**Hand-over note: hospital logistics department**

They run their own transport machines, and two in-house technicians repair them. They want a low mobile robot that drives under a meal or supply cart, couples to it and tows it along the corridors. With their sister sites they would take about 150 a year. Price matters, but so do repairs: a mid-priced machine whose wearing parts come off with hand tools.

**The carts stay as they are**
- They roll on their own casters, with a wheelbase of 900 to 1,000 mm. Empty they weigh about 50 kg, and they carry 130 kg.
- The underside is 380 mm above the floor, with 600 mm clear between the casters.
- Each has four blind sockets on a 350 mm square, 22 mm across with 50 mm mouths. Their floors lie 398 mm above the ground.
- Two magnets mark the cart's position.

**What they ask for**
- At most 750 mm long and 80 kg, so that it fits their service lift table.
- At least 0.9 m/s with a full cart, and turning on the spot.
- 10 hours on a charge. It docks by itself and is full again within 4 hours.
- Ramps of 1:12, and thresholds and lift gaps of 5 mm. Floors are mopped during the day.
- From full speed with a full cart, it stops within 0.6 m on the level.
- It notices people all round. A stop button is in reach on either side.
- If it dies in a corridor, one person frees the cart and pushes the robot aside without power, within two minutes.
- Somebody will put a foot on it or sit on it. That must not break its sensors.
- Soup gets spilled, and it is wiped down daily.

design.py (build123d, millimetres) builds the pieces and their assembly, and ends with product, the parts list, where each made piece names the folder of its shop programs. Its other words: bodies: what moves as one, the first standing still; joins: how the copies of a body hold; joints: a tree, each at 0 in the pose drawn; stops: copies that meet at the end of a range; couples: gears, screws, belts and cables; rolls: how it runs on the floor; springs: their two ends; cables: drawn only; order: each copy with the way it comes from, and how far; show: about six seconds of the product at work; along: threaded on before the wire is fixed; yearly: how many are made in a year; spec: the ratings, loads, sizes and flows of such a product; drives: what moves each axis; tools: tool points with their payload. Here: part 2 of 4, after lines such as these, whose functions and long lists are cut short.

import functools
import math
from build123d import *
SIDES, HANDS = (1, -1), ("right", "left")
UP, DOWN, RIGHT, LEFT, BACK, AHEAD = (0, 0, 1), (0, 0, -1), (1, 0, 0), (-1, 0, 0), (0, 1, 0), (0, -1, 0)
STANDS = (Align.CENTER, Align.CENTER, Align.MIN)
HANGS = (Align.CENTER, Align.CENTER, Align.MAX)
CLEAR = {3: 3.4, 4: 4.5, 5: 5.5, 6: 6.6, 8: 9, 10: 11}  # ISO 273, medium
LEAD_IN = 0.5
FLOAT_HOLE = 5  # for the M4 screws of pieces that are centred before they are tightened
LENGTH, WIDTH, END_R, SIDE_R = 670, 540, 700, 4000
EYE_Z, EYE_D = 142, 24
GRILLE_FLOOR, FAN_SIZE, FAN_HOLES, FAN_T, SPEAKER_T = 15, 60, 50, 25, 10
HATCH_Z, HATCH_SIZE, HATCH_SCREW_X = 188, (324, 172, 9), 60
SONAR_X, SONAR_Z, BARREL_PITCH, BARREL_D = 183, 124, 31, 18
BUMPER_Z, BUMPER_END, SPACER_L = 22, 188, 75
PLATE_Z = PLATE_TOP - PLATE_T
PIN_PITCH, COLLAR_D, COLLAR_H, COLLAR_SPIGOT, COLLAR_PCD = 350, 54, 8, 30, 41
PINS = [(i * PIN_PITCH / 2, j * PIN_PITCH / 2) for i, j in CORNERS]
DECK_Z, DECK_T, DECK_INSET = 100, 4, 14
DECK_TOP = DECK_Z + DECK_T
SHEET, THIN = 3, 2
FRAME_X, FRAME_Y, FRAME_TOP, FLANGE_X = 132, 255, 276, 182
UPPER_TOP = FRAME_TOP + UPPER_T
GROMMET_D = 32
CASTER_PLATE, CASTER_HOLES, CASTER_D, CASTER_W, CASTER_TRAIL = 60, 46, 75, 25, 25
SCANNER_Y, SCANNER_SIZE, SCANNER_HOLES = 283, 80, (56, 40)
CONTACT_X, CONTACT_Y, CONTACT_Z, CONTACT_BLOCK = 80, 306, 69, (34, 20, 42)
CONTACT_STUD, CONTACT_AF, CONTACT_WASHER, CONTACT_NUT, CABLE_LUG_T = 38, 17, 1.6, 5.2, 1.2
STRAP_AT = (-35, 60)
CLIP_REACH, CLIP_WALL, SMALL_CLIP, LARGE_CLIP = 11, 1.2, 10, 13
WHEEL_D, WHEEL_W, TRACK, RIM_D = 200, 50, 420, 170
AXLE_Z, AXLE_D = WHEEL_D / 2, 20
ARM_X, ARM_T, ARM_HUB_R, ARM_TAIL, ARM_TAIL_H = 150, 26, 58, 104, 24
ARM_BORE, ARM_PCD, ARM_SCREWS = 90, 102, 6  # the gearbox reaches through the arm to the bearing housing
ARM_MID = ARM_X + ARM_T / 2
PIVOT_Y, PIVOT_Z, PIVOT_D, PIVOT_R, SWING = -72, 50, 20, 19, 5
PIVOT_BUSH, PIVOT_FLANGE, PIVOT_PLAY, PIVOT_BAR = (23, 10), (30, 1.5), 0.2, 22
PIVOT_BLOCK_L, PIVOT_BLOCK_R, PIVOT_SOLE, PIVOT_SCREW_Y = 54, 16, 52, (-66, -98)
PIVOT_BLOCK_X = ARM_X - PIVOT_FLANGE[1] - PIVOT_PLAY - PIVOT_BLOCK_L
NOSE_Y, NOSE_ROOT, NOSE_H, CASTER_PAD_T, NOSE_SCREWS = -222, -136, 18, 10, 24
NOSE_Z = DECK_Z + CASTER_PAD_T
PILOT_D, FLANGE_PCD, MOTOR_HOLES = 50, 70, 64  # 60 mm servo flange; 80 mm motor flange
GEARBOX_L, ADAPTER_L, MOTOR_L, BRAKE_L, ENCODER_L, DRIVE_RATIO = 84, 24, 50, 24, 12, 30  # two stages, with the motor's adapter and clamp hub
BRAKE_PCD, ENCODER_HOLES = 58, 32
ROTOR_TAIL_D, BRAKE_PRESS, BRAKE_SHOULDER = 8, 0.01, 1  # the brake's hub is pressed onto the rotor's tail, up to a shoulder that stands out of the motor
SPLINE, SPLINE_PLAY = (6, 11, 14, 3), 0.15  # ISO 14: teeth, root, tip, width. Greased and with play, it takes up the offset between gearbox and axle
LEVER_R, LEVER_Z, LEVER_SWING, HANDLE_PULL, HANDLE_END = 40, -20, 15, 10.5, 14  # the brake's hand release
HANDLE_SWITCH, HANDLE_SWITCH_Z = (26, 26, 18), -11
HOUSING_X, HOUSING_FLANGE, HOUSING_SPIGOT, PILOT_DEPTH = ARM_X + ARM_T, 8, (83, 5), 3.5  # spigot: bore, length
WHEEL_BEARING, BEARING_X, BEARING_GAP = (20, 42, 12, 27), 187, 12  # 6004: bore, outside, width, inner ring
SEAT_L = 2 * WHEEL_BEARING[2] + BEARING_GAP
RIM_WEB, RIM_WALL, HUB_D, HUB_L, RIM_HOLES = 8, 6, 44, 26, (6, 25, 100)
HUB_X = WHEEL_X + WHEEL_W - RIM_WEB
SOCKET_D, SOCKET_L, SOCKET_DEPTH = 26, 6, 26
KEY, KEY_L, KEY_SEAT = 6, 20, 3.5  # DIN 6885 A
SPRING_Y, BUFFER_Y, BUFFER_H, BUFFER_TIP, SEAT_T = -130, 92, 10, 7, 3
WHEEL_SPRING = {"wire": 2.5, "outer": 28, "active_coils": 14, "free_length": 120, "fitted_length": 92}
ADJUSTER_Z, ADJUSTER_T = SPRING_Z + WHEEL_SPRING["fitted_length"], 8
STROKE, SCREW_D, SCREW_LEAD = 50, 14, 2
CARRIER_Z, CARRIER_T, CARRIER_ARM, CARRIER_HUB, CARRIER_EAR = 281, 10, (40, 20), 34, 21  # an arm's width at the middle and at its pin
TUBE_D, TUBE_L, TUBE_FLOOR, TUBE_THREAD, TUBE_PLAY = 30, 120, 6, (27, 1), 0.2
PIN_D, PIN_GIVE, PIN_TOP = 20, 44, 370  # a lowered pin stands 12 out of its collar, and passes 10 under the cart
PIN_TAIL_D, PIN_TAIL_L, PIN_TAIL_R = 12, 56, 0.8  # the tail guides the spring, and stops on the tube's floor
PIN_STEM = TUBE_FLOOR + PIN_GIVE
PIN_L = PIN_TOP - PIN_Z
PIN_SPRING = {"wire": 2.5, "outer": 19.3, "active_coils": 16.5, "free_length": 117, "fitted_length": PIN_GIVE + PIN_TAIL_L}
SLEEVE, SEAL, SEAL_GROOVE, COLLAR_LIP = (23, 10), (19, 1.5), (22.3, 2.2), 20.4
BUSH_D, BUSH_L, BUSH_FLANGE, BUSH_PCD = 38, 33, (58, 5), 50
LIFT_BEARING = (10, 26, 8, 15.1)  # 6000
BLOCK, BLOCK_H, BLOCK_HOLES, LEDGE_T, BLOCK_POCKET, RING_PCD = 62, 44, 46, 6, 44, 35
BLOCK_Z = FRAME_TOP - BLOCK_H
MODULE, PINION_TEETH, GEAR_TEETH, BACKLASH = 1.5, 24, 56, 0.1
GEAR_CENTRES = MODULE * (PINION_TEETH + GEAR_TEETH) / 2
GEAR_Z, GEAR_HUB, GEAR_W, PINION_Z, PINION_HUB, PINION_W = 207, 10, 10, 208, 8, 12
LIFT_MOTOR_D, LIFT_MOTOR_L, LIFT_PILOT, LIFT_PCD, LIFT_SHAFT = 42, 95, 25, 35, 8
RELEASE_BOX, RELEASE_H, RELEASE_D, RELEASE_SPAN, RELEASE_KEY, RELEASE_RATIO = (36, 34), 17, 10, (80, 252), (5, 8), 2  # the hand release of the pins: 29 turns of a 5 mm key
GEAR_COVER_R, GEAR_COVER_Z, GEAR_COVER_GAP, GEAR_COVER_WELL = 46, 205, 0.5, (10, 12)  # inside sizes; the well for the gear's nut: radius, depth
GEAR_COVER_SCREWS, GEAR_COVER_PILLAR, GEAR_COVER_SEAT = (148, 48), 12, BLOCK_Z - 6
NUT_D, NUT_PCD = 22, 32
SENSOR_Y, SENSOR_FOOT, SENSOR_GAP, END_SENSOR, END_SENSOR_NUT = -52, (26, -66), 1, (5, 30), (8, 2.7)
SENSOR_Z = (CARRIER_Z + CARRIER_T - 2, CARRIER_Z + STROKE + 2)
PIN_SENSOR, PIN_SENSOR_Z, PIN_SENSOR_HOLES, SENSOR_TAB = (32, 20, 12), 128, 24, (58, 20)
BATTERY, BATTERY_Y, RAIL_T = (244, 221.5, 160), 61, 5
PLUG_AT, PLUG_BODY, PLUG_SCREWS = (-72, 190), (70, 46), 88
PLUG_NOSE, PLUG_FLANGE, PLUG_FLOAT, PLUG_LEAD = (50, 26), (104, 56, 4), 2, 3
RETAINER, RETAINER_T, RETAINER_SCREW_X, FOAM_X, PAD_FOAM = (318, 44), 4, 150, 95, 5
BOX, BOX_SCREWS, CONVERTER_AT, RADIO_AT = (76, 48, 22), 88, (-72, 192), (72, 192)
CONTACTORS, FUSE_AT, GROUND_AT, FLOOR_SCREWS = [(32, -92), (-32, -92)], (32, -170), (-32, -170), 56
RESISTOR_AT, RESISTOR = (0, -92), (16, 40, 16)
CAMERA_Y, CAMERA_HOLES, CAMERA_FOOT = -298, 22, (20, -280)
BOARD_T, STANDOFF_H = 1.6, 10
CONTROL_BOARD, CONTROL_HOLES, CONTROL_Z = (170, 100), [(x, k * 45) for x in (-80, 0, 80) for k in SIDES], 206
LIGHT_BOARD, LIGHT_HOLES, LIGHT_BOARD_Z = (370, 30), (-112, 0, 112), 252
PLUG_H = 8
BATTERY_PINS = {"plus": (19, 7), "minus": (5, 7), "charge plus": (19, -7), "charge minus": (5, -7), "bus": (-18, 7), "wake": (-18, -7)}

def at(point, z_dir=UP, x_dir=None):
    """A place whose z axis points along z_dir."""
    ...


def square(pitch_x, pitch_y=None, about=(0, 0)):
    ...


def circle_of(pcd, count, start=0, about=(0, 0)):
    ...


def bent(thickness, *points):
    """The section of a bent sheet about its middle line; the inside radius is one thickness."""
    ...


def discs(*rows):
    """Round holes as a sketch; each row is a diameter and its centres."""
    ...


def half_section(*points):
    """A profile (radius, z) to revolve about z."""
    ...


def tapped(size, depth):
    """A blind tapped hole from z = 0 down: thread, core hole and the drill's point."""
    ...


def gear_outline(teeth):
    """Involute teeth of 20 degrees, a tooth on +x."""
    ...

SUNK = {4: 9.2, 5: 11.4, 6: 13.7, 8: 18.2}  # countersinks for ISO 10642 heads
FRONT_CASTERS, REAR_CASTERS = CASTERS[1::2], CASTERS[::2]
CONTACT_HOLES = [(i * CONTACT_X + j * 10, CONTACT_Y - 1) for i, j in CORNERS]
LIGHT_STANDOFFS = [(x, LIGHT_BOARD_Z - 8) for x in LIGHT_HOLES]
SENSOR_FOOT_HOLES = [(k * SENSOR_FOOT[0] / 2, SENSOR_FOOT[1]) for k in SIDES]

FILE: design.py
def make_battery_retainer():
    with BuildPart() as part:
        with BuildSketch():
            RectangleRounded(*RETAINER, 6)
            add(discs((CLEAR[6], [(k * RETAINER_SCREW_X, 0) for k in SIDES]), (4, [(k * HATCH_SCREW_X, 0) for k in SIDES])), mode=Mode.SUBTRACT)
        extrude(amount=RETAINER_T)
    return part.part


def make_battery_pad():  # squeezed by 30 per cent
    with BuildPart() as part:
        with BuildSketch():
            RectangleRounded(40, 36, 4)
        extrude(amount=PAD_FOAM)
    return part.part


def make_contact_block():
    width, depth, height = CONTACT_BLOCK
    with BuildPart() as part:
        Box(width, depth, height, align=HANGS)
        extrude(Plane.XZ * discs((CLEAR[6], [(0, CONTACT_Z - DECK_Z)])), depth, both=True, mode=Mode.SUBTRACT)
        with Locations(*[(x - CONTACT_X, y - CONTACT_Y) for x, y in CONTACT_HOLES[:2]]):
            add(tapped(5, 14), mode=Mode.SUBTRACT)
    return part.part


def make_charging_contact():  # the lead's lug lies between two nuts, so that no plastic is in the joint; a spanner holds the head
    with BuildPart() as part:
        extrude(hexagon(CONTACT_AF), 6, dir=UP)
        revolve(half_section((0, 0), (3, 0), (3, 1 - CONTACT_STUD), (2, -CONTACT_STUD), (0, -CONTACT_STUD)), Axis.Z)
    return part.part


# ======================================================================== drive; z runs outward along the axle, x to the rear
ARM_PIVOT, ARM_HOLES = (PIVOT_Y, PIVOT_Z - AXLE_Z), circle_of(ARM_PCD, ARM_SCREWS, 90)
NOSE_FOOT, NOSE_TOP = NOSE_Z - AXLE_Z, NOSE_Z + NOSE_H - AXLE_Z
NOSE_HOLES = [FRONT_CASTERS[0][1] + k * NOSE_SCREWS / 2 for k in SIDES]


def arm_outline():
    """Hub, the lobe for the pivot, the nose over the front caster and the tail for the buffers."""
    on_lobe = lambda turn: circle_of(2 * PIVOT_R, 1, turn, ARM_PIVOT)[0]
    tangent = math.degrees(math.atan2(*ARM_PIVOT[::-1]) + math.acos((ARM_HUB_R - PIVOT_R) / math.hypot(*ARM_PIVOT)))
    with BuildSketch() as sketch:
        Circle(ARM_HUB_R)
        with Locations(ARM_PIVOT):
            Circle(PIVOT_R)
        Polygon((0, NOSE_TOP), (NOSE_Y, NOSE_TOP), (NOSE_Y, NOSE_FOOT), (NOSE_ROOT, NOSE_FOOT), on_lobe(225), on_lobe(tangent), *circle_of(2 * ARM_HUB_R, 1, tangent), align=None)
        RectangleRounded(ARM_TAIL, ARM_TAIL_H, 2, align=(Align.MIN, Align.CENTER))
        fillet([v for v in sketch.vertices() if abs(abs(v.Y) - ARM_TAIL_H / 2) < 0.01 and 0 < v.X < ARM_HUB_R], 6.5)
        fillet([v for v in sketch.vertices() if abs(v.Y - NOSE_TOP) < 0.01 and v.X > -ARM_HUB_R or abs(v.X - NOSE_ROOT) < 0.01], 6.5)
    return sketch.sketch


def arm_window():
    with BuildSketch() as sketch:
        Polygon((-64, 12), (-112, 12), (-87, -24), (-64, -24), align=None)
        fillet(sketch.vertices(), 6.5)
    return sketch.sketch


def make_swing_arm():  # the same on both faces, so that left and right are alike
    with BuildPart() as part:
        extrude(arm_outline(), ARM_T, dir=UP)
        extrude(arm_window(), ARM_T, dir=UP, mode=Mode.SUBTRACT)
        extrude(discs((ARM_BORE, [(0, 0)]), (PIVOT_BUSH[0], [ARM_PIVOT]), (CLEAR[5], ARM_HOLES)), ARM_T, dir=UP, mode=Mode.SUBTRACT)
        chamfer(part.edges().filter_by(GeomType.CIRCLE).filter_by(lambda e: round(2 * e.radius, 2) in (ARM_BORE, PIVOT_BUSH[0])), LEAD_IN)
        extrude(Plane.XZ * discs((6, [(BUFFER_Y, ARM_T / 2)])), ARM_TAIL_H, both=True, mode=Mode.SUBTRACT)
        extrude(Plane.XZ * discs((6, [(x, ARM_T / 2) for x in NOSE_HOLES])), NOSE_TOP, dir=BACK, mode=Mode.SUBTRACT)
        with Locations(at((SPRING_Y, NOSE_TOP, ARM_T / 2), BACK)):
            add(tapped(6, 14), mode=Mode.SUBTRACT)
    return part.part


CASTER_PAD_SINKS = [(ARM_MID - FRONT_CASTERS[0][0], k * NOSE_SCREWS / 2, CASTER_PAD_T) for k in SIDES]


def make_caster_pad():  # under the rocker's nose; its countersinks face the caster
    with BuildPart() as part:
        with BuildSketch():
            RectangleRounded(CASTER_PLATE, CASTER_PLATE, 6)
            add(discs((6, square(CASTER_HOLES))), mode=Mode.SUBTRACT)
        extrude(amount=CASTER_PAD_T)
        with Locations(*CASTER_PAD_SINKS):
            CounterSinkHole(CLEAR[6] / 2, SUNK[6] / 2, counter_sink_angle=90)
    return part.part


PIVOT_DROP = DECK_Z - PIVOT_Z
BLOCK_SCREWS = [(y - PIVOT_Y, PIVOT_DROP, PIVOT_BLOCK_L / 2) for y in PIVOT_SCREW_Y]


def pivot_block_outline():
    """Seen along the shaft, from its centre. The sole lies under the deck."""
    r, toe = PIVOT_BLOCK_R, PIVOT_BLOCK_R - PIVOT_SOLE
    with BuildSketch() as sketch:
        Polygon((-r, -r), (r, -r), (r, PIVOT_DROP), (toe, PIVOT_DROP), (toe, PIVOT_DROP - 22), align=None)
        fillet(sketch.vertices().group_by(Axis.Y)[0], 8)
    return sketch.sketch


def make_pivot_block():
    with BuildPart() as part:
        extrude(pivot_block_outline(), PIVOT_BLOCK_L, dir=UP)
        with Locations((0, 0, PIVOT_BLOCK_L), at((0, 0, 0), DOWN)):
            CounterSinkHole(PIVOT_D / 2, PIVOT_D / 2 + LEAD_IN, PIVOT_BLOCK_L, counter_sink_angle=90)
        with Locations(*[at(place, BACK) for place in BLOCK_SCREWS]):
            add(tapped(6, 14), mode=Mode.SUBTRACT)
        extrude(Plane.XZ * discs((4, [(0, PIVOT_BLOCK_L / 2)])), PIVOT_BLOCK_R, dir=AHEAD, mode=Mode.SUBTRACT)
    return part.part


SHAFT_GROOVE = (15, ARM_X + ARM_T + PIVOT_FLANGE[1] + PIVOT_PLAY, 1.55)  # DIN 6799: diameter, place, width


def make_pivot_shaft():  # runs across the robot and takes the rockers' bending; its shoulders set the blocks
    r, (groove, start, width) = PIVOT_D / 2 - 0.02, SHAFT_GROOVE
    end = start + width + 3.5
    half = [(PIVOT_BAR / 2, PIVOT_BLOCK_X), (r, PIVOT_BLOCK_X), (r, start), (groove / 2, start), (groove / 2, start + width), (r, start + width), (r, end - 1), (r - 1, end), (0, end)]
    with BuildPart() as part:
        revolve(half_section(*[(x, -z) for x, z in half[::-1]], *half), Axis.Z)
    return part.part


CIRCLIP = (44.5, 1.85, 1.75)  # DIN 472 for a bore of 42: groove, its width, the ring's thickness


def make_bearing_housing():
    bore, spigot, barrel, flange = WHEEL_BEARING[1] / 2, ARM_BORE / 2 - 0.02, 27, ARM_HUB_R - 1
    recess, foot, pilot = HOUSING_SPIGOT[0] / 2, -HOUSING_SPIGOT[1], PILOT_D / 2
    groove = BEARING_X - HOUSING_X - 0.1
    shoulder = BEARING_X - HOUSING_X + SEAT_L
    with BuildPart() as part:
        revolve(half_section((recess, foot), (spigot - LEAD_IN, foot), (spigot, foot + LEAD_IN), (spigot, 0), (flange, 0), (flange, HOUSING_FLANGE), (barrel, HOUSING_FLANGE),
                             (barrel, shoulder + 1.5), (barrel - 1, shoulder + 2.5), (bore - 2.5, shoulder + 2.5), (bore - 2.5, shoulder), (bore, shoulder), (bore, groove), (CIRCLIP[0] / 2, groove),
                             (CIRCLIP[0] / 2, groove - CIRCLIP[1]), (bore, groove - CIRCLIP[1]), (bore, PILOT_DEPTH + LEAD_IN), (bore + LEAD_IN, PILOT_DEPTH), (pilot, PILOT_DEPTH),
                             (pilot, LEAD_IN), (pilot + LEAD_IN, 0), (recess, 0)), Axis.Z)
        extrude(discs((CLEAR[5], circle_of(FLANGE_PCD, 4, 45)), (5, ARM_HOLES)), HOUSING_FLANGE, dir=UP, mode=Mode.SUBTRACT)
    return part.part


AXLE_L = HUB_X + HUB_L - 0.5 - BEARING_X
KEY_Z = HUB_X + HUB_L / 2 - BEARING_X
SPLINE_L, SPLINE_RELIEF = 21, (15, 4)  # room for the chips behind the spline


def spline_outline(play=0):
    teeth, root, tip, width = SPLINE
    r, side = root / 2 + play, width / 2 + play / 2
    foot, head = math.sqrt(r * r - side * side), tip / 2 + play
    with BuildSketch() as sketch:
        Circle(r)
        with PolarLocations(foot - 1, teeth):
            Rectangle(head - foot + 1, 2 * side, align=(Align.MIN, Align.CENTER))
    return sketch.sketch


def make_axle():
    journal, seat, socket, bore = AXLE_D / 2 + 0.004, AXLE_D / 2 - 0.012, SOCKET_D / 2, SPLINE[1] / 2 + SPLINE_PLAY
    floor, end, (relief, width) = SOCKET_DEPTH - SOCKET_L, SPLINE_L - SOCKET_L, SPLINE_RELIEF
    with BuildPart() as part:
        revolve(half_section((0, floor), (bore, floor), (bore, end + width), (relief / 2, end + width), (relief / 2, end), (bore, end), (bore, LEAD_IN - SOCKET_L),
                             (bore + LEAD_IN, -SOCKET_L), (socket - LEAD_IN, -SOCKET_L), (socket, LEAD_IN - SOCKET_L), (socket, 0), (journal, 0), (journal, SEAT_L), (seat, SEAT_L + 1), (seat, AXLE_L - 1),
                             (seat - 1, AXLE_L), (0, AXLE_L)), Axis.Z)
        extrude(Plane.XY.offset(-SOCKET_L) * spline_outline(SPLINE_PLAY), SPLINE_L, dir=UP, mode=Mode.SUBTRACT)
        with BuildSketch(Plane.YZ.offset(AXLE_D / 2 - KEY_SEAT)):
            with Locations((0, KEY_Z)):
                SlotOverall(KEY_L, KEY, rotation=90)
        extrude(amount=KEY, mode=Mode.SUBTRACT)
        with Locations((0, 0, AXLE_L)):
            add(tapped(8, 20), mode=Mode.SUBTRACT)
    return part.part


def spacer(length):
    with BuildPart() as part:
        Cylinder(SOCKET_D / 2, length, align=STANDS)
        Hole(AXLE_D / 2 + 0.1)
    return part.part


def make_bearing_spacer():
    return spacer(BEARING_GAP)


def make_wheel_spacer():
    return spacer(HUB_X - BEARING_X - SEAT_L)


HUB_KEYWAY = 12.8  # DIN 6885 for a shaft of 20


def make_wheel_rim():
    outer, inner, hub, bore, lip = RIM_D / 2, RIM_D / 2 - RIM_WALL, HUB_D / 2, AXLE_D / 2, RIM_WEB - WHEEL_W
    with BuildPart() as part:
        revolve(half_section((bore + LEAD_IN, 0), (inner - 4, 0), (inner, -4), (inner, lip), (outer - 1, lip), (outer, lip + 1), (outer, RIM_WEB - 1), (outer - 1, RIM_WEB), (hub + 3, RIM_WEB),
                             (hub, RIM_WEB + 3), (hub, HUB_L - 1), (hub - 1, HUB_L), (bore, HUB_L), (bore, LEAD_IN)), Axis.Z)
        Box(HUB_KEYWAY, KEY, HUB_L, align=(Align.MIN, Align.CENTER, Align.MIN), mode=Mode.SUBTRACT)
        extrude(discs((RIM_HOLES[1], circle_of(RIM_HOLES[2], RIM_HOLES[0]))), RIM_WEB, dir=UP, mode=Mode.SUBTRACT)
    return part.part


def make_wheel_washer():
    with BuildPart() as part:
        Cylinder(17, DECK_T, align=STANDS)
        Hole(CLEAR[8] / 2)
    return part.part


SPIGOT_R, SPIGOT_H = (WHEEL_SPRING["outer"] - 2 * WHEEL_SPRING["wire"] - 1) / 2, 7


def make_spring_seat():
    with BuildPart() as part:
        revolve(half_section((CLEAR[6] / 2, -SEAT_T), (14.5, -SEAT_T), (14.5, 0), (SPIGOT_R, 0), (SPIGOT_R, SPIGOT_H - 3), (SPIGOT_R - 2, SPIGOT_H - 1), (CLEAR[6] / 2, SPIGOT_H - 1)), Axis.Z)
    return part.part


def make_preload_nut():
    with BuildPart() as part:
        revolve(half_section((5, ADJUSTER_T), (15, ADJUSTER_T), (15, 0), (SPIGOT_R, 0), (SPIGOT_R, 2 - SPIGOT_H), (SPIGOT_R - 2, -SPIGOT_H), (5, -SPIGOT_H)), Axis.Z)
        with Locations(*[at((x, y, ADJUSTER_T / 2), (x / 15, y / 15, 0), UP) for x, y in circle_of(30, 4)]):  # for a tommy bar
            Hole(2.1, 6)
    return part.part


def coil(spring):
    with BuildPart() as part:
        Cylinder(spring["outer"] / 2, spring["fitted_length"], align=STANDS)
        Hole(spring["outer"] / 2 - spring["wire"])
    return part.part


def make_wheel_spring():
    return coil(WHEEL_SPRING)


# ======================================================================== coupling
def carrier_outline():
    reach, (root, tip) = PIN_PITCH / math.sqrt(2), CARRIER_ARM
    with BuildSketch() as sketch:
        with PolarLocations(0, 4, 45):
            Polygon((0, -root / 2), (reach, -tip / 2), (reach, tip / 2), (0, root / 2), align=None)
        Circle(CARRIER_HUB)
        with Locations(*PINS):
            Circle(CARRIER_EAR)
        fillet([v for edge in sketch.edges().filter_by(GeomType.LINE) for v in edge.vertices()], 6.5)
    return sketch.sketch


CARRIER_SINKS = [(x, y, CARRIER_T) for x, y in circle_of(NUT_PCD, 4)]  # the carrier rises to 1 under the plate


def make_pin_carrier():
    with BuildPart() as part:
        extrude(carrier_outline(), CARRIER_T, dir=UP)
        extrude(discs((TUBE_THREAD[0], PINS), (SCREW_D + 2, [(0, 0)])), CARRIER_T, dir=UP, mode=Mode.SUBTRACT)
        with Locations(*CARRIER_SINKS):
            CounterSinkHole(CLEAR[5] / 2, SUNK[5] / 2, counter_sink_angle=90)
    return part.part


TUBE_RELIEF, TUBE_POCKET, TUBE_TAPER = (25.6, 2), 20, 2
TUBE_STEP = TUBE_FLOOR + PIN_TAIL_L - 2 * TUBE_TAPER  # where the pin's bore has run out into the spring's pocket


def make_guide_tube():  # goes into the carrier with thread lock; with play in its bush and round its pin, which the collar guides
    outer, thread, bore, top = TUBE_D / 2 - TUBE_PLAY, TUBE_THREAD[0] / 2, PIN_D / 2 + TUBE_PLAY, TUBE_L + CARRIER_T
    with BuildPart() as part:
        revolve(half_section((4.25, 0), (outer - 1, 0), (outer, 1), (outer, TUBE_L), (TUBE_RELIEF[0] / 2, TUBE_L), (TUBE_RELIEF[0] / 2, TUBE_L + TUBE_RELIEF[1]), (thread, TUBE_L + TUBE_RELIEF[1]),
                             (thread, top - 0.7), (thread - 0.7, top), (bore + LEAD_IN, top), (bore, top - LEAD_IN), (bore, TUBE_STEP + TUBE_TAPER), (TUBE_POCKET / 2, TUBE_STEP),
                             (TUBE_POCKET / 2, TUBE_FLOOR), (4.25, TUBE_FLOOR)), Axis.Z)
        with Locations(at((0, 0, 14), RIGHT)):  # tommy hole and vent
            Cylinder(2.1, TUBE_D, mode=Mode.SUBTRACT)
    return part.part


PIN_TIP = (5, 6)  # radius of the tip, length of the cone


def make_coupling_pin():
    r, tail = PIN_D / 2 - 0.06, PIN_TAIL_D / 2
    with BuildPart() as part:
        revolve(half_section((0, -PIN_TAIL_L), (tail - LEAD_IN, -PIN_TAIL_L), (tail, LEAD_IN - PIN_TAIL_L), (tail, 0), (r - LEAD_IN, 0), (r, LEAD_IN), (r, PIN_L - PIN_TIP[1]),
                             (PIN_TIP[0], PIN_L), (0, PIN_L)), Axis.Z)
        fillet(part.edges().filter_by(GeomType.CIRCLE).filter_by_position(Axis.Z, 0, 0).sort_by(SortBy.RADIUS)[0], PIN_TAIL_R)
        with Locations(at((0, 0, -PIN_TAIL_L), DOWN)):
            add(tapped(6, 14), mode=Mode.SUBTRACT)
    return part.part


def make_pin_spring():
    return coil(PIN_SPRING)


def make_guide_bush():  # hangs under the upper deck; its top reaches through and is the carrier's lower stop
    bore, body, flange, top = TUBE_D / 2, BUSH_D / 2, BUSH_FLANGE[0] / 2, CARRIER_Z - FRAME_TOP
    with BuildPart() as part:
        revolve(half_section((bore, -BUSH_L), (body - 1, -BUSH_L), (body, 1 - BUSH_L), (body, -BUSH_FLANGE[1]), (flange, -BUSH_FLANGE[1]), (flange, 0), (body, 0), (body, top),
                             (bore + LEAD_IN, top), (bore, top - LEAD_IN)), Axis.Z)
        extrude(discs((FLOAT_HOLE, circle_of(BUSH_PCD, 2))), BUSH_FLANGE[1], dir=DOWN, mode=Mode.SUBTRACT)
    return part.part


LEDGE_L, RING_Z = GEAR_CENTRES + 22, LEDGE_T + 2 * LIFT_BEARING[2]
PINIONS = [(k * GEAR_CENTRES, 0) for k in SIDES]  # the motor's, and the hand release's
LEDGE_HOLES = [p for pinion in PINIONS for p in circle_of(LIFT_PCD, 4, 45, pinion)]


def make_lift_housing():
    with BuildPart() as part:
        with BuildSketch():
            RectangleRounded(2 * LEDGE_L, BLOCK, 4)
        extrude(amount=LEDGE_T)
        Box(BLOCK, BLOCK, BLOCK_H, align=STANDS)
        revolve(half_section((0, 0), (11, 0), (11, LEDGE_T), (LIFT_BEARING[1] / 2, LEDGE_T), (LIFT_BEARING[1] / 2, RING_Z - LEAD_IN), (LIFT_BEARING[1] / 2 + LEAD_IN, RING_Z),
                             (BLOCK_POCKET / 2, RING_Z), (BLOCK_POCKET / 2, BLOCK_H), (0, BLOCK_H)), Axis.Z, mode=Mode.SUBTRACT)
        extrude(discs((LIFT_PILOT, PINIONS), (CLEAR[4], LEDGE_HOLES), (4, square(*GEAR_COVER_SCREWS))), LEDGE_T, dir=UP, mode=Mode.SUBTRACT)
        with Locations((0, 0, BLOCK_H)), Locations(*square(BLOCK_HOLES)):
            add(tapped(5, 10), mode=Mode.SUBTRACT)
        with Locations((0, 0, RING_Z)), Locations(*circle_of(RING_PCD, 3)):
            add(tapped(3, 7), mode=Mode.SUBTRACT)
    return part.part


def make_bearing_ring():
    with BuildPart() as part:
        Cylinder(BLOCK_POCKET / 2 - 0.5, THIN, align=STANDS)
        Hole(11)
        with Locations(*circle_of(RING_PCD, 3)):
            Hole(CLEAR[3] / 2)
    return part.part


GEAR_L = BLOCK_Z + LEDGE_T - GEAR_Z


def make_lift_gear():
    with BuildPart() as part:
        Cylinder(12, GEAR_HUB, align=STANDS)
        extrude(Plane.XY.offset(GEAR_HUB) * gear_outline(GEAR_TEETH), GEAR_W, dir=UP)
        Cylinder(7.5, GEAR_L, align=STANDS)
        Hole(LIFT_BEARING[0] / 2)
        with Locations(at((0, 0, GEAR_HUB / 2), RIGHT)):
            Cylinder(2, 12, align=STANDS, mode=Mode.SUBTRACT)
    return part.part


def make_lift_pinion():
    with BuildPart() as part:
        Cylinder(10, PINION_HUB, align=STANDS)
        extrude(Plane.XY.offset(PINION_HUB) * gear_outline(PINION_TEETH), PINION_W, dir=UP)
        Hole(LIFT_SHAFT / 2)
        with Locations(at((0, 0, PINION_HUB / 2), RIGHT)):
            Cylinder(2, 10, align=STANDS, mode=Mode.SUBTRACT)
    return part.part


def gear_cover_plan(wall=0):
    with BuildSketch() as sketch:
        RectangleRounded(2 * (LEDGE_L + GEAR_COVER_GAP + wall), BLOCK + 2 * (GEAR_COVER_GAP + wall), 4 + wall)
        Circle(GEAR_COVER_R + wall)
    return sketch.sketch


def make_gear_cover():  # a pan under the three gears; its rim laps the housing's ledge, and its two bows rise to the upper deck
    floor, (well, depth), screws = GEAR_COVER_Z - THIN, GEAR_COVER_WELL, square(*GEAR_COVER_SCREWS)
    with BuildPart() as part:
        extrude(Plane.XY.offset(floor) * gear_cover_plan(THIN), BLOCK_Z + LEDGE_T - floor, dir=UP)
        with Locations((0, 0, floor)):
            Cylinder(GEAR_COVER_R + THIN, FRAME_TOP - GEAR_COVER_GAP - floor, align=STANDS)
            Cylinder(well + THIN, depth, align=HANGS)
        extrude(Plane.XY.offset(GEAR_COVER_Z) * gear_cover_plan(), FRAME_TOP - GEAR_COVER_Z, dir=UP, mode=Mode.SUBTRACT)
        extrude(Plane.XY.offset(GEAR_COVER_Z) * discs((2 * well, [(0, 0)])), depth, dir=DOWN, mode=Mode.SUBTRACT)
        extrude(Plane.XY.offset(GEAR_COVER_Z) * discs((GEAR_COVER_PILLAR, screws)), BLOCK_Z - GEAR_COVER_Z, dir=UP)
        with Locations(*[at((x, y, floor), DOWN) for x, y in screws]):
            CounterBoreHole(CLEAR[4] / 2, BUTTON[4][0] / 2 + 0.4, GEAR_COVER_SEAT - floor)
    return part.part


RELEASE_L = RELEASE_SPAN[1] - RELEASE_SPAN[0]


def make_release_shaft():  # a hexagon socket at each end, for the gearbox and for the key; the left cover keeps it in
    across, depth = RELEASE_KEY
    bore = across / 2 + 0.05
    with BuildPart() as part:
        Cylinder(RELEASE_D / 2, RELEASE_L / 2, align=STANDS)
        revolve(half_section((0, 0), (bore, 0), (bore, depth + 3), (0, depth + 3 + bore * math.tan(math.radians(20)))), Axis.Z, mode=Mode.SUBTRACT)
        extrude(hexagon(2 * bore), depth, dir=UP, mode=Mode.SUBTRACT)
        mirror(about=Plane.XY.offset(RELEASE_L / 2))
    return part.part


def make_sensor_bracket():
    with BuildPart() as part:
        extrude(Plane.YZ * bent(THIN, (-THIN / 2, PLATE_Z - UPPER_TOP - 2), (-THIN / 2, THIN / 2), (-21, THIN / 2)), 19, both=True)
        extrude(Plane.XZ * discs((END_SENSOR[0] + 0.2, [(0, z - UPPER_TOP) for z in SENSOR_Z])), THIN, dir=AHEAD, mode=Mode.SUBTRACT)
        extrude(discs((CLEAR[4], [(x, y - SENSOR_Y) for x, y in SENSOR_FOOT_HOLES])), THIN, dir=UP, mode=Mode.SUBTRACT)
    return part.part


# ======================================================================== boards
def board(size, holes):
    with BuildPart() as part:
        with BuildSketch():
            RectangleRounded(*size, 3)
            add(discs((3.2, holes)), mode=Mode.SUBTRACT)
        extrude(amount=BOARD_T)
    return part.part


def make_control_board():
    return board(CONTROL_BOARD, CONTROL_HOLES)


def make_light_board():
    return board(LIGHT_BOARD, [(x, z - LIGHT_BOARD_Z) for x, z in LIGHT_STANDOFFS])


# ======================================================================== standard parts
CAP = {3: (5.5, 2.5), 4: (7, 3), 5: (8.5, 4), 6: (10, 5), 8: (13, 6)}  # ISO 4762: head, key
BUTTON = {3: (5.7, 1.65, 2), 4: (7.6, 2.2, 2.5), 5: (9.5, 2.75, 3), 6: (10.5, 3.3, 4), 8: (14, 4.4, 5)}  # ISO 7380: head, height, key


def hexagon(across):
    with BuildSketch() as sketch:
        RegularPolygon(across / 2, 6, major_radius=False)
    return sketch.sketch


def screw(size, length, head, key, top, depth):
    r = size / 2
    with BuildPart() as part:
        revolve(half_section((0, -length), (0.8 * r, -length), (r, 0.2 * r - length), *head, (0, top)), Axis.Z)
        extrude(Plane.XY.offset(top) * hexagon(key), depth, dir=DOWN, mode=Mode.SUBTRACT)
    return part.part


@functools.cache
def make_cap_screw(size, length):
    r, key = CAP[size][0] / 2, CAP[size][1]
    return screw(size, length, [(size / 2, 0), (r, 0), (r, 0.9 * size), (0.9 * r, size)], key, size, 0.55 * size)


@functools.cache
def make_button_screw(size, length):
    across, height, key = BUTTON[size]
    return screw(size, length, [(size / 2, 0), (across / 2, 0), (across / 2, 0.15 * height), (0.42 * across, 0.55 * height), (0.24 * across, height)], key, height, 0.6 * height)


@functools.cache
def make_sunk_screw(size, length):
    return screw(size, length, [(size / 2, -0.62 * size), (1.12 * size, 0)], BUTTON[size][2], 0, 0.44 * size)


def make_set_screw():
    return screw(4, 6, [(2, 0)], 2, 0, 2)


def make_shoulder_screw():  # ISO 7379
    return screw(6, PIN_STEM + 11, [(3, -PIN_STEM), (4, -PIN_STEM), (4, 0), (6.5, 0), (6.5, 5.5)], 4, 5.5, 3.3)


def make_spring_bolt():
    with BuildPart() as part:
        extrude(hexagon(16), 6.4, dir=UP)
        Cylinder(5, 80, align=HANGS)
    return part.part


@functools.cache
def make_nut(size, across, height, collar=0):
    with BuildPart() as part:
        extrude(hexagon(across), height, dir=UP)
        if collar:
            Cylinder(0.46 * across, height + collar, align=STANDS)
        Hole(size / 2)
    return part.part


@functools.cache
def make_ring(bore, outside, height):
    with BuildPart() as part:
        Cylinder(outside / 2, height, align=STANDS)
        Hole(bore / 2)
    return part.part

def make_o_ring():
    with BuildPart() as part:
        Torus(sum(SEAL) / 2, SEAL[1] / 2)
    return part.part


@functools.cache
def make_cable_clip(bore):
    """A P-clip on z = 0 with its screw at the origin; the cables run along y."""
    with BuildPart() as part:
        with BuildSketch(Plane.XZ):
            with Locations((CLIP_REACH, CLIP_WALL + bore / 2)):
                Circle(bore / 2 + CLIP_WALL)
            with Locations((-4.5, 0)):
                Rectangle(CLIP_REACH + 4.5, THIN, align=(Align.MIN, Align.MIN))
            with Locations((CLIP_REACH, CLIP_WALL + bore / 2)):
                Circle(bore / 2, mode=Mode.SUBTRACT)
        extrude(amount=4.5, both=True)
        extrude(discs((CLEAR[3], [(0, 0)])), THIN, dir=UP, mode=Mode.SUBTRACT)
    return part.part


def make_insert():
    with BuildPart() as part:
        Cylinder(2, 4, align=HANGS)
        Hole(1.5)
    return part.part


def make_clinch_nut():
    with BuildPart() as part:
        revolve(half_section((3, -0.9), (4.35, -0.9), (4.35, 0), (5.5, 0), (5.5, 4), (3, 4)), Axis.Z)
    return part.part


def make_board_standoff():
    with BuildPart() as part:
        extrude(hexagon(5.5), STANDOFF_H, dir=UP)
        Cylinder(1.5, 6, align=HANGS)
        with Locations((0, 0, STANDOFF_H)):
            Cylinder(1.5, 7, align=HANGS, mode=Mode.SUBTRACT)
    return part.part


def make_bumper_standoff():
    with BuildPart() as part:
        extrude(hexagon(10), SPACER_L, dir=UP)
        with Locations((0, 0, SPACER_L), at((0, 0, 0), DOWN)):
            Cylinder(2.5, 11, align=HANGS, mode=Mode.SUBTRACT)
    return part.part


def make_outer_ring(bearing):
    _, outside, width, inner = bearing
    race, shield = outside / 2 - 0.2 * (outside - inner), inner / 2 + 0.05
    with BuildPart() as part:
        revolve(half_section((shield, 0.3), (race, 0.3), (race, 0), (outside / 2 - 0.3, 0), (outside / 2, 0.3),
                             (outside / 2, width - 0.3), (outside / 2 - 0.3, width), (race, width), (race, width - 0.3), (shield, width - 0.3)), Axis.Z)
    return part.part


def make_inner_ring(bearing):
    bore, _, width, inner = bearing
    with BuildPart() as part:
        revolve(half_section((bore / 2, 0.3), (bore / 2 + 0.3, 0), (inner / 2, 0), (inner / 2, width), (bore / 2 + 0.3, width), (bore / 2, width - 0.3)), Axis.Z)
    return part.part


def make_circlip():
    with BuildPart() as part:
        Cylinder(CIRCLIP[0] / 2, CIRCLIP[2], align=STANDS)
        Hole(18)
        Box(CIRCLIP[0], 12, CIRCLIP[2], align=(Align.MIN, Align.CENTER, Align.MIN), mode=Mode.SUBTRACT)
    return part.part


def make_e_clip():
    with BuildPart() as part:
        with BuildSketch():
            Circle(14.5)
            Circle(SHAFT_GROOVE[0] / 2, mode=Mode.SUBTRACT)
            Rectangle(15, 12.6, align=(Align.MIN, Align.CENTER), mode=Mode.SUBTRACT)
        extrude(amount=1.5)
    return part.part


def make_wheel_key():
    with BuildPart() as part:
        with BuildSketch(Plane.YZ):
            SlotOverall(KEY_L, KEY, rotation=90)
        extrude(amount=KEY)
    return part.part


def make_flanged_bush(shaft, body, flange, press):
    bore, outside = shaft / 2 + 0.02, (body[0] + press) / 2
    with BuildPart() as part:
        revolve(half_section((bore, flange[1]), (flange[0] / 2, flange[1]), (flange[0] / 2, 0), (outside, 0), (outside, -body[1]), (bore, -body[1])), Axis.Z)
    return part.part


def make_clip_bush():
    bore, neck = RELEASE_D / 2 + 0.15, RELEASE_D / 2 + 1
    with BuildPart() as part:
        revolve(half_section((bore, 1), (neck + 2, 1), (neck + 2, 0), (neck, 0), (neck, -SHEET), (neck + 0.4, -SHEET), (neck - 0.2, -SHEET - 1.5), (bore, -SHEET - 1.5)), Axis.Z)
    return part.part


CABLE_LUG_REACH = 20


def make_cable_lug():
    with BuildPart() as part:
        Cylinder(6, CABLE_LUG_T, align=STANDS)
        Box(CABLE_LUG_REACH, 6, CABLE_LUG_T, align=(Align.MIN, Align.CENTER, Align.MIN))
        extrude(Plane.YZ.offset(CABLE_LUG_REACH) * discs((6, [(0, CABLE_LUG_T / 2)])), 9, dir=LEFT)
        Hole(3.2)
    return part.part


def make_buffer():
    with BuildPart() as part:
        revolve(half_section((0, -10), (3, -10), (3, 0), (10, 0), (10, 2), (BUFFER_TIP, BUFFER_H), (0, BUFFER_H)), Axis.Z)
    return part.part


@functools.cache
def make_grommet(panel):
    neck, lip, bore = GROMMET_D / 2, GROMMET_D / 2 + 1.5, GROMMET_D / 2 - 3
    with BuildPart() as part:
        revolve(half_section((bore, -2), (lip, -2), (lip, 0), (neck, 0), (neck, panel), (lip, panel), (lip, panel + 2), (bore, panel + 2)), Axis.Z)
    return part.part


# ======================================================================== bought units
def plugs(places, z, size=(12, 9), height=PLUG_H):
    """Keyed plugs in their sockets, standing on a face at z."""
    with BuildPart() as part:
        with BuildSketch(Plane.XY.offset(z)):
            with Locations(*places):
                Rectangle(*size)
        extrude(amount=height)
    return part.part


TYRE_BAND, TYRE_PRESS = 2.5, 0.09  # the band is drawn stretched over the rim's knurl
TYRE_GROOVES = (36, 3, 4)  # across the tread, for wet floors: count, width, depth


def make_tyre():
    with BuildPart() as part:
        Cylinder(WHEEL_D / 2, WHEEL_W, align=STANDS)
        fillet(part.edges().filter_by(GeomType.CIRCLE), 6)
        Hole(RIM_D / 2 + TYRE_BAND)
        count, width, depth = TYRE_GROOVES
        with PolarLocations(WHEEL_D / 2, count, 180 / count):
            Box(2 * depth, width, WHEEL_W, align=STANDS, mode=Mode.SUBTRACT)
    return part.part


CASTER_AXLE = (CASTER_TRAIL, CASTER_D / 2 - DECK_Z)


def make_caster_plate():
    with BuildPart() as part:
        with BuildSketch():
            RectangleRounded(CASTER_PLATE, CASTER_PLATE, 6)
            add(discs((CLEAR[6], square(CASTER_HOLES))), mode=Mode.SUBTRACT)
        extrude(amount=-SHEET)
        revolve(half_section((0, -3), (10, -3), (10, -8), (17, -8), (17, -12), (0, -12)), Axis.Z)
    return part.part


def make_caster_fork():
    with BuildPart() as part:
        revolve(half_section((0, -15), (22, -15), (22, -6), (19, -3.05), (10.05, -3.05), (10.05, -7.95), (17.05, -7.95), (17.05, -12.05), (0, -12.05)), Axis.Z)
        for k in SIDES:
            with BuildSketch(Plane.YZ.offset(k * (CASTER_W / 2 + 0.2))):
                Polygon((-15, -15), (CASTER_TRAIL - 8, CASTER_AXLE[1] - 5), (CASTER_TRAIL + 9, CASTER_AXLE[1] + 3), (15, -15), align=None)
                with Locations(CASTER_AXLE):
                    Circle(9.5)
            extrude(amount=2.5 * k, dir=RIGHT)
        extrude(Plane.YZ * discs((8, [CASTER_AXLE])), CASTER_W / 2 + 4, both=True)
    return part.part


def make_caster_wheel():
    with BuildPart() as part:
        Cylinder(CASTER_D / 2, CASTER_W)
        fillet(part.edges().filter_by(GeomType.CIRCLE), 5)
        Hole(4.04)
    return part.part


def make_gearbox():
    with BuildPart() as part:
        Cylinder(PILOT_D / 2 - 0.02, 3, align=STANDS)
        Cylinder(29.5, GEARBOX_L, align=HANGS)
        for z, size, length in ((0, 60, 12), (ADAPTER_L - GEARBOX_L, 80, ADAPTER_L)):
            with BuildSketch(Plane.XY.offset(z)):
                RectangleRounded(size, size, 4)
            extrude(amount=-length)
        revolve(half_section((0, 3), (8.55, 3), (8.55, -12), (24, -12), (24, ADAPTER_L - GEARBOX_L), (14, ADAPTER_L - GEARBOX_L), (14, 3 - GEARBOX_L), (PILOT_D / 2, 3 - GEARBOX_L), (PILOT_D / 2, -GEARBOX_L), (0, -GEARBOX_L)),
                Axis.Z, mode=Mode.SUBTRACT)
        extrude(discs((5, circle_of(FLANGE_PCD, 4, 45))), 12, dir=DOWN, mode=Mode.SUBTRACT)
        extrude(Plane.XY.offset(-GEARBOX_L) * discs((5, square(MOTOR_HOLES))), 12, dir=UP, mode=Mode.SUBTRACT)
    return part.part


def make_gearbox_output():
    with BuildPart() as part:
        revolve(half_section((0, 4), (8.5, 4), (8.5, -12.1), (23.5, -12.1), (23.5, -GEARBOX_L / 2), (0, -GEARBOX_L / 2)), Axis.Z)
        extrude(Plane.XY.offset(4) * spline_outline(), 24, dir=UP)
    return part.part


def make_gearbox_input():
    top, step, foot = -GEARBOX_L / 2 - 0.1, ADAPTER_L - GEARBOX_L + 0.1, 4 - GEARBOX_L
    with BuildPart() as part:
        revolve(half_section((0, top), (15, top), (15, step), (13.95, step), (13.95, foot), (5.5, foot), (5.5, foot + 16), (0, foot + 16)), Axis.Z)
    return part.part


MOTOR_PLUG, BRAKE_PLUG, ENCODER_PLUG = (0, 46, -28), (0, 32, -12), (0, 28, -6)
BOWDEN_D, BOWDEN_SEAT, BOWDEN_EYE = 4, (LEVER_R, 26, LEVER_Z), (LEVER_R, 3, LEVER_Z)


def side_plug(place, size):
    """A plug that points along y and ends at place."""
    with BuildPart() as part:
        with Locations(place):
            Box(size[0], PLUG_H + 3, size[1], align=(Align.CENTER, Align.MAX, Align.CENTER))
    return part.part


def make_drive_motor():
    with BuildPart() as part:
        Cylinder(PILOT_D / 2 - 0.02, 2.5, align=STANDS)
        Cylinder(38, MOTOR_L, align=HANGS)
        with BuildSketch():
            RectangleRounded(80, 80, 4)
            add(discs((CLEAR[5], square(MOTOR_HOLES))), mode=Mode.SUBTRACT)
        extrude(amount=-8)
        add(side_plug(MOTOR_PLUG, (18, 14)))
        revolve(half_section((0, 3), (6.05, 3), (6.05, -9), (22.5, -9), (22.5, -41), (6.05, -41), (6.05, -MOTOR_L), (0, -MOTOR_L)), Axis.Z, mode=Mode.SUBTRACT)
        extrude(Plane.XY.offset(-MOTOR_L) * discs((4, circle_of(BRAKE_PCD, 3, 30))), 9, dir=UP, mode=Mode.SUBTRACT)
    return part.part


def make_drive_rotor():
    r, shoulder, tail = ROTOR_TAIL_D / 2, -MOTOR_L - BRAKE_SHOULDER, 2 - MOTOR_L - BRAKE_L - ENCODER_L
    with BuildPart() as part:
        revolve(half_section((0, 19), (5.5, 19), (5.5, 3), (6, 3), (6, -9.1), (22, -9.1), (22, -40.9), (6, -40.9), (6, shoulder), (r, shoulder), (r, tail), (0, tail)), Axis.Z)
    return part.part


def make_brake():
    with BuildPart() as part:
        Cylinder(34, 4, align=HANGS)
        Cylinder(24, BRAKE_L, align=HANGS)
        add(side_plug(BRAKE_PLUG, (10, 8)))
        with Locations((LEVER_R + 4, BOWDEN_SEAT[1], LEVER_Z)):  # the seat of the Bowden cable
            Box(LEVER_R - 10, 5, 7, align=(Align.MAX, Align.MAX, Align.CENTER))
        with Locations((14, BOWDEN_SEAT[1], LEVER_Z)):
            Box(6, 12, 7, align=(Align.MIN, Align.MAX, Align.CENTER))
        extrude(Plane.XZ * discs((BOWDEN_D + 0.2, [(LEVER_R, LEVER_Z)])), BOWDEN_SEAT[1], dir=BACK, mode=Mode.SUBTRACT)
        with BuildSketch(Plane.XY.offset(LEVER_Z)):
            Circle(13.05)
            Polygon((0, -4), (30, -4), (30, 13), (0, 5), align=None)
        extrude(amount=1.55, both=True, mode=Mode.SUBTRACT)
        revolve(half_section((0, 0), (7.05, 0), (7.05, -3.9), (20.5, -3.9), (20.5, -8.1), (7.05, -8.1), (7.05, -BRAKE_L), (0, -BRAKE_L)), Axis.Z, mode=Mode.SUBTRACT)
        extrude(discs((CLEAR[4], circle_of(BRAKE_PCD, 3, 30))), 4, dir=DOWN, mode=Mode.SUBTRACT)
        extrude(Plane.XY.offset(-BRAKE_L) * discs((3, circle_of(ENCODER_HOLES, 2, 135))), 7, dir=UP, mode=Mode.SUBTRACT)
    return part.part


def make_brake_lever():
    """The hand release: turned, its cam ring lifts the armature off the disc."""
    with BuildPart() as part:
        with BuildSketch(Plane.XY.offset(LEVER_Z)):
            Circle(13)
            Rectangle(LEVER_R + 3, 6, align=(Align.MIN, Align.CENTER))
            Circle(8, mode=Mode.SUBTRACT)
        extrude(amount=1.5, both=True)
    return part.part


def make_brake_disc():
    r, face = (ROTOR_TAIL_D - BRAKE_PRESS) / 2, -BRAKE_SHOULDER
    with BuildPart() as part:
        revolve(half_section((r, face - LEAD_IN), (r + LEAD_IN, face), (7, face), (7, -4), (20, -4), (20, -8), (7, -8), (7, -14), (r, -14)), Axis.Z)
    return part.part


def make_encoder():
    with BuildPart() as part:
        Cylinder(20, ENCODER_L, align=HANGS)
        add(side_plug(ENCODER_PLUG, (12, 8)))
        revolve(half_section((0, 0), (6.05, 0), (6.05, -4.9), (12.5, -4.9), (12.5, -10.5), (0, -10.5)), Axis.Z, mode=Mode.SUBTRACT)
        extrude(discs((CLEAR[3], circle_of(ENCODER_HOLES, 2, 135))), ENCODER_L, dir=DOWN, mode=Mode.SUBTRACT)
    return part.part


def make_encoder_disc():
    r = ROTOR_TAIL_D / 2
    with BuildPart() as part:
        revolve(half_section((r, -1), (6, -1), (6, -5), (12, -5), (12, -6), (6, -6), (6, -9), (r, -9)), Axis.Z)
    return part.part


LIFT_PLUGS = {"motor": (0, 29, 70), "encoder": (0, 29, 86)}


def make_lift_motor():
    with BuildPart() as part:
        Cylinder(LIFT_MOTOR_D / 2, LIFT_MOTOR_L, align=STANDS)
        Cylinder(LIFT_PILOT / 2 - 0.03, 2, align=HANGS)
        for place in LIFT_PLUGS.values():
            add(side_plug(place, (10, 8)))
        revolve(half_section((0, -2), (4.05, -2), (4.05, 9.9), (14.5, 9.9), (14.5, 22.1), (0, 22.1)), Axis.Z, mode=Mode.SUBTRACT)
        extrude(discs((4, circle_of(LIFT_PCD, 4, 45))), 8, dir=UP, mode=Mode.SUBTRACT)
    return part.part


def pinion_shaft(foot, radius, top):
    """A unit's shaft with a flat for the pinion's set screw, and the wheel that carries it inside the unit."""
    end = PINION_Z - BLOCK_Z - LEDGE_T
    with BuildPart() as part:
        revolve(half_section((0, end), (LIFT_SHAFT / 2 - 0.01, end), (LIFT_SHAFT / 2 - 0.01, foot), (radius, foot), (radius, top), (0, top)), Axis.Z)
        with Locations((LIFT_SHAFT / 2 - 0.5, 0, end)):
            Box(2, LIFT_SHAFT, PINION_HUB, align=(Align.MIN, Align.CENTER, Align.MIN), mode=Mode.SUBTRACT)
    return part.part


def make_lift_motor_shaft():
    return pinion_shaft(10, 14, 22)


def make_release_gearbox():
    width, height = RELEASE_BOX
    with BuildPart() as part:
        Box(width, width, height, align=STANDS)
        Cylinder(LIFT_PILOT / 2 - 0.03, 2, align=HANGS)
        revolve(half_section((0, -2), (4.05, -2), (4.05, 2.9), (7.5, 2.9), (7.5, RELEASE_H), (0, RELEASE_H)), Axis.Z, mode=Mode.SUBTRACT)
        with Locations(at((2, 0, RELEASE_H), RIGHT)):
            Cylinder(8.55, 24.2, mode=Mode.SUBTRACT)
            Cylinder(7.05, width, align=STANDS, mode=Mode.SUBTRACT)
        extrude(discs((4, circle_of(LIFT_PCD, 4, 45))), 8, dir=UP, mode=Mode.SUBTRACT)
    return part.part


def make_release_output():
    return pinion_shaft(3, 7, 8)


def make_release_input():
    shoulder = RELEASE_SPAN[0] - GEAR_CENTRES
    with BuildPart() as part:
        revolve(half_section((0, -10), (8.5, -10), (8.5, 14), (7, 14), (7, shoulder), (0, shoulder)), Axis.Z)
        extrude(Plane.XY.offset(shoulder) * hexagon(RELEASE_KEY[0]), RELEASE_KEY[1] - 1, dir=UP)
    return part.part


def make_lead_screw():  # bought with its end turned down under the thread's root of 11.5; the thread is drawn plain
    r, shoulder, top = LIFT_BEARING[0] / 2, BLOCK_Z + RING_Z - GEAR_Z, CARRIER_Z + STROKE + 5 - GEAR_Z
    with BuildPart() as part:
        revolve(half_section((0, -12), (4, -12), (4, 0.5), (r - 0.01, 0.5), (r - 0.01, GEAR_L - 1), (r, GEAR_L - 0.5), (r, shoulder), (SCREW_D / 2, shoulder),
                             (SCREW_D / 2, top - 1), (SCREW_D / 2 - 1, top), (0, top)), Axis.Z)
        with Locations((r - 0.5, 0, 0.5)):
            Box(2, 2 * r, GEAR_HUB, align=(Align.MIN, Align.CENTER, Align.MIN), mode=Mode.SUBTRACT)
    return part.part


def make_lead_nut():
    with BuildPart() as part:
        Cylinder(21, 6, align=HANGS)
        Cylinder(NUT_D / 2, 24, align=HANGS)
        Hole(SCREW_D / 2 + 0.05)
        extrude(discs((5, circle_of(NUT_PCD, 4))), 6, dir=DOWN, mode=Mode.SUBTRACT)
    return part.part


SCANNER_PLUGS = [(k * 10, SCANNER_SIZE / 2 + PLUG_H, -24) for k in SIDES]  # Ethernet; supply with the safe outputs


def make_scanner():
    with BuildPart() as part:
        with BuildSketch():
            RectangleRounded(SCANNER_SIZE, SCANNER_SIZE, 14)
        extrude(amount=-38)
        revolve(half_section((0, -38), (37, -38), (31, 6 - SCANNER_SIZE), (32, 6 - SCANNER_SIZE), (30, -SCANNER_SIZE), (0, -SCANNER_SIZE)), Axis.Z)
        for place in SCANNER_PLUGS:
            add(side_plug(place, (14, 14)))
        extrude(discs((5, square(*SCANNER_HOLES))), 10, dir=DOWN, mode=Mode.SUBTRACT)
    return part.part


def make_camera():
    with BuildPart() as part:
        Box(30, 30, 22, align=STANDS)
        Cylinder(EYE_D / 2, LENGTH / 2 + CAMERA_Y - 0.5, align=STANDS)
        chamfer(part.edges().group_by(Axis.Z)[-1], 1)
        Cylinder(5, PLUG_H, align=HANGS)
        extrude(discs((3, square(CAMERA_HOLES))), 6, dir=UP, mode=Mode.SUBTRACT)
    return part.part


def make_panel_barrel():
    """M18 housing of a sonar or of a push button."""
    with BuildPart() as part:
        revolve(half_section((0, 19), (BARREL_D / 2 - 1, 19), (BARREL_D / 2, 18), (BARREL_D / 2, -24), (5, -24), (5, -24 - PLUG_H), (0, -24 - PLUG_H)), Axis.Z)
        extrude(hexagon(24), 4, dir=UP)
    return part.part


def make_handle_barrel():
    with BuildPart() as part:
        add(make_panel_barrel())
        revolve(half_section((0, 19), (4.05, 19), (4.05, HANDLE_PULL - 10), (6.05, HANDLE_PULL - 10), (6.05, -HANDLE_END), (0, -HANDLE_END)), Axis.Z, mode=Mode.SUBTRACT)
        Hole(BOWDEN_D / 2 + 0.1)
    return part.part


def make_release_handle():
    """Pulled out, it opens one brake, and a ratchet in its barrel keeps it so."""
    with BuildPart() as part:
        revolve(half_section((0, -HANDLE_END), (6, -HANDLE_END), (6, -10), (4, -10), (4, 32), (BARREL_D / 2, 35), (BARREL_D / 2, 42), (BARREL_D / 2 - 2, 44), (0, 44)), Axis.Z)
    return part.part


HANDLE_SWITCH_PLUG = (0, HANDLE_SWITCH[1] / 2 + PLUG_H, -HANDLE_SWITCH[2] / 2)


def make_handle_switch():
    """Screwed onto a handle's barrel; both its contacts open as soon as the handle leaves its seat."""
    with BuildPart() as part:
        Box(*HANDLE_SWITCH, align=HANGS)
        fillet(part.edges().filter_by(Axis.Z), 5)
        add(side_plug(HANDLE_SWITCH_PLUG, (8, 8)))
        CounterBoreHole(5.2, BARREL_D / 2, 24 + HANDLE_SWITCH_Z)
    return part.part


PIN_SENSOR_PLUG = (-PIN_SENSOR[0] / 2 - 4, 0, PIN_SENSOR[2] / 2)


def make_pin_sensor():
    with BuildPart() as part:
        Box(*PIN_SENSOR, align=STANDS)
        with Locations(at(PIN_SENSOR_PLUG, RIGHT)):
            Cylinder(3, 5, align=STANDS)
        extrude(discs((CLEAR[3], circle_of(PIN_SENSOR_HOLES, 2))), PIN_SENSOR[2], dir=UP, mode=Mode.SUBTRACT)
    return part.part


def make_barrel_sensor(size, length):
    with BuildPart() as part:
        Cylinder(size / 2, length, align=HANGS)
        Cylinder(size / 2 - 1, length + 6, align=HANGS)
    return part.part


def make_stop_button():
    with BuildPart() as part:
        with BuildSketch(Plane.XZ):
            with BuildLine():
                Polyline((0, 26), (0, -15), (11, -15), (11, 0), (14.5, 0), (14.5, 8), (9, 8), (9, 13), (20, 15), (20, 21))
                ThreePointArc((20, 21), (10, 24.8), (0, 26))
            make_face()
        revolve(axis=Axis.Z)
    return part.part


def make_stop_contacts():
    with BuildPart() as part:
        Box(38, 30, 36, align=HANGS)
        Cylinder(11, 13, align=HANGS, mode=Mode.SUBTRACT)
        add(plugs([(0, 0)], -36 - PLUG_H))
    return part.part


FAN_PLUG = (0, FAN_SIZE / 2 + PLUG_H, SPEAKER_T / 2)


def make_fan(speaker=False):
    with BuildPart() as part:
        with BuildSketch():
            RectangleRounded(FAN_SIZE, FAN_SIZE, 4)
            add(discs((CLEAR[3], square(FAN_HOLES))), mode=Mode.SUBTRACT)
        extrude(amount=SPEAKER_T if speaker else FAN_T)
        add(side_plug(FAN_PLUG, (8, 6)))
        if speaker:
            Cone(27, 9, SPEAKER_T - 3, align=STANDS, mode=Mode.SUBTRACT)
            with Locations((0, 0, SPEAKER_T)):
                Cylinder(14, 4, align=STANDS)
        else:
            Hole(27)
            Cylinder(12, FAN_T, align=STANDS)
            with Locations((0, 0, FAN_T / 2)), PolarLocations(19, 7):
                Box(18, 10, 1.2, rotation=(35, 0, 0))
    return part.part


GUARD_T = 2


def make_fan_guard():
    with BuildPart() as part:
        with BuildSketch():
            RectangleRounded(FAN_SIZE, FAN_SIZE, 4)
            for radius, mode in zip((28, 22, 20, 14, 12, 6), (Mode.SUBTRACT, Mode.ADD) * 3):
                Circle(radius, mode=mode)
            for turn in (0, 90):
                Rectangle(FAN_SIZE, 2, rotation=turn)
            add(discs((CLEAR[3], square(FAN_HOLES))), mode=Mode.SUBTRACT)
        extrude(amount=GUARD_T)
    return part.part


def make_battery():
    width, length, height = BATTERY
    with BuildPart() as part:
        Box(width, length, height, align=(Align.CENTER, Align.MIN, Align.MIN))
        fillet(part.edges().filter_by(Axis.Z), 6)
        with Locations((PLUG_AT[0], 0, PLUG_AT[1] - DECK_TOP - RAIL_T)):
            Box(PLUG_NOSE[0] + 1, 14, PLUG_NOSE[1] + 1, align=(Align.CENTER, Align.MIN, Align.CENTER), mode=Mode.SUBTRACT)
        chamfer(part.faces().sort_by(Axis.Y)[0].inner_wires()[0].edges(), PLUG_FLOAT)
        with BuildSketch(Plane.XY.offset(height - 36)):
            with Locations((0, length)):
                RectangleRounded(130, 56, 14)
                RectangleRounded(110, 40, 6, mode=Mode.SUBTRACT)
        extrude(amount=12)
    return part.part


def plug_block(margin, z0, z1):
    with BuildPart() as part:
        with Locations((0, 0, z0)):
            Box(PLUG_NOSE[0] + 2 * margin, PLUG_NOSE[1] + 2 * margin, z1 - z0, align=STANDS)
    return part.part


def make_plug_frame():
    with BuildPart() as part:
        Box(*PLUG_FLANGE, align=STANDS)
        Box(*PLUG_BODY, 10, align=HANGS)
        add([plug_block(PLUG_FLOAT, -12, 12), plug_block(2 * PLUG_FLOAT + 1, -6, -3)], mode=Mode.SUBTRACT)
        extrude(discs((CLEAR[3], [(k * PLUG_SCREWS / 2, 0) for k in SIDES])), PLUG_FLANGE[2], dir=UP, mode=Mode.SUBTRACT)
    return part.part


def make_battery_plug():
    """It floats in its frame, and its tapered nose finds the pack's pocket."""
    with BuildPart() as part:
        add(plug_block(0, -12, 19))
        chamfer(part.edges().group_by(Axis.Z)[-1], PLUG_LEAD)
        add(plug_block(PLUG_FLOAT + 1, -6, -3))
        add(plugs(BATTERY_PINS.values(), -12 - PLUG_H, (10, 10)))
    return part.part


def make_cased_unit(size, holes, sockets, fins=0):
    """A unit in its own case, with tapped holes in its base and its plugs on top."""
    with BuildPart() as part:
        Box(*size, align=STANDS)
        fillet(part.edges().filter_by(Axis.Z), 3)
        if fins:
            with Locations((0, -12, size[2])), GridLocations(0, 8, 1, fins):
                Box(size[0], 5, 10, align=HANGS, mode=Mode.SUBTRACT)
        add(plugs(sockets.values(), size[2]))
        extrude(discs((4, square(*holes))), 10, dir=UP, mode=Mode.SUBTRACT)
    return part.part


BOX_PLUGS = [(k * 20, BOX[1] / 2 + PLUG_H, BOX[2] / 2 + 2) for k in SIDES]


def make_eared_box(sockets):
    with BuildPart() as part:
        Box(*BOX, align=STANDS)
        with BuildSketch():
            RectangleRounded(BOX_SCREWS + 12, 20, 4)
            add(discs((CLEAR[3], [(k * BOX_SCREWS / 2, 0) for k in SIDES])), mode=Mode.SUBTRACT)
        extrude(amount=SHEET)
        for place in BOX_PLUGS[:sockets]:
            add(side_plug(place, (12, 9)))
    return part.part


CONTACTOR_H, CONTACTOR_POLES = 48, {"in": (0, 11), "out": (0, -11), "coil and mirror contact": (12, 0)}
HOLDER_H, FUSE_POLES = 22, {"in": (7, 15), "out": (7, -15), "controls": (7, 0), "charge in": (-7, 15), "charge out": (-7, -15)}
RESISTOR_POLES = {"in": (0, 12), "out": (0, -12)}
GROUND_POLES = {"in": (7, 13), "left": (-7, 13), "right": (-7, -13), "controls": (7, -13)}


def make_floor_unit(poles, height, round_body=False):
    """A contactor, the fuse holder or the ground bar, on a foot with two screws."""
    with BuildPart() as part:
        with BuildSketch():
            RectangleRounded(28, FLOOR_SCREWS + 12, 6)
            add(discs((CLEAR[4], [(0, k * FLOOR_SCREWS / 2) for k in SIDES])), mode=Mode.SUBTRACT)
        extrude(amount=4)
        if round_body:
            Cylinder(20, height, align=STANDS)
        else:
            Box(28, 44, height, align=STANDS)
        add(plugs(poles.values(), height, (9, 9)))
    return part.part


def make_precharge_resistor():
    with BuildPart() as part:
        with BuildSketch():
            RectangleRounded(RESISTOR[0], FLOOR_SCREWS + 12, 4)
            add(discs((CLEAR[4], [(0, k * FLOOR_SCREWS / 2) for k in SIDES])), mode=Mode.SUBTRACT)
        extrude(amount=4)
        Box(*RESISTOR, align=STANDS)
        add(plugs(RESISTOR_POLES.values(), RESISTOR[2], (7, 7)))
    return part.part


def make_static_strap():
    with BuildPart() as part:
        with BuildSketch():
            with Locations((0, -STRAP_AT[1])):
                RectangleRounded(20, STRAP_AT[1] + 10, 3, align=(Align.CENTER, Align.MIN))
            Circle(CLEAR[5] / 2, mode=Mode.SUBTRACT)
        extrude(amount=THIN)
    return part.part


# ======================================================================== places
def facing(x, y, z, k):
    """Upright on a wall across the robot, facing the rear (k = 1) or the front."""
    return at((x, y, z), (0, k, 0), (-k, 0, 0))


def on_frame(k, y, z):
    """Upright on the inside of the right (k = 1) or the left frame."""
    return at((k * FRAME_X, y, z), (-k, 0, 0), (0, -k, 0))


def flat(points, z, way=UP):
    return [at((x, y, z), way) for x, y in points]


def within(places, points, z, way=UP):
    return [place * spot for place in places for spot in flat(points, z, way)]
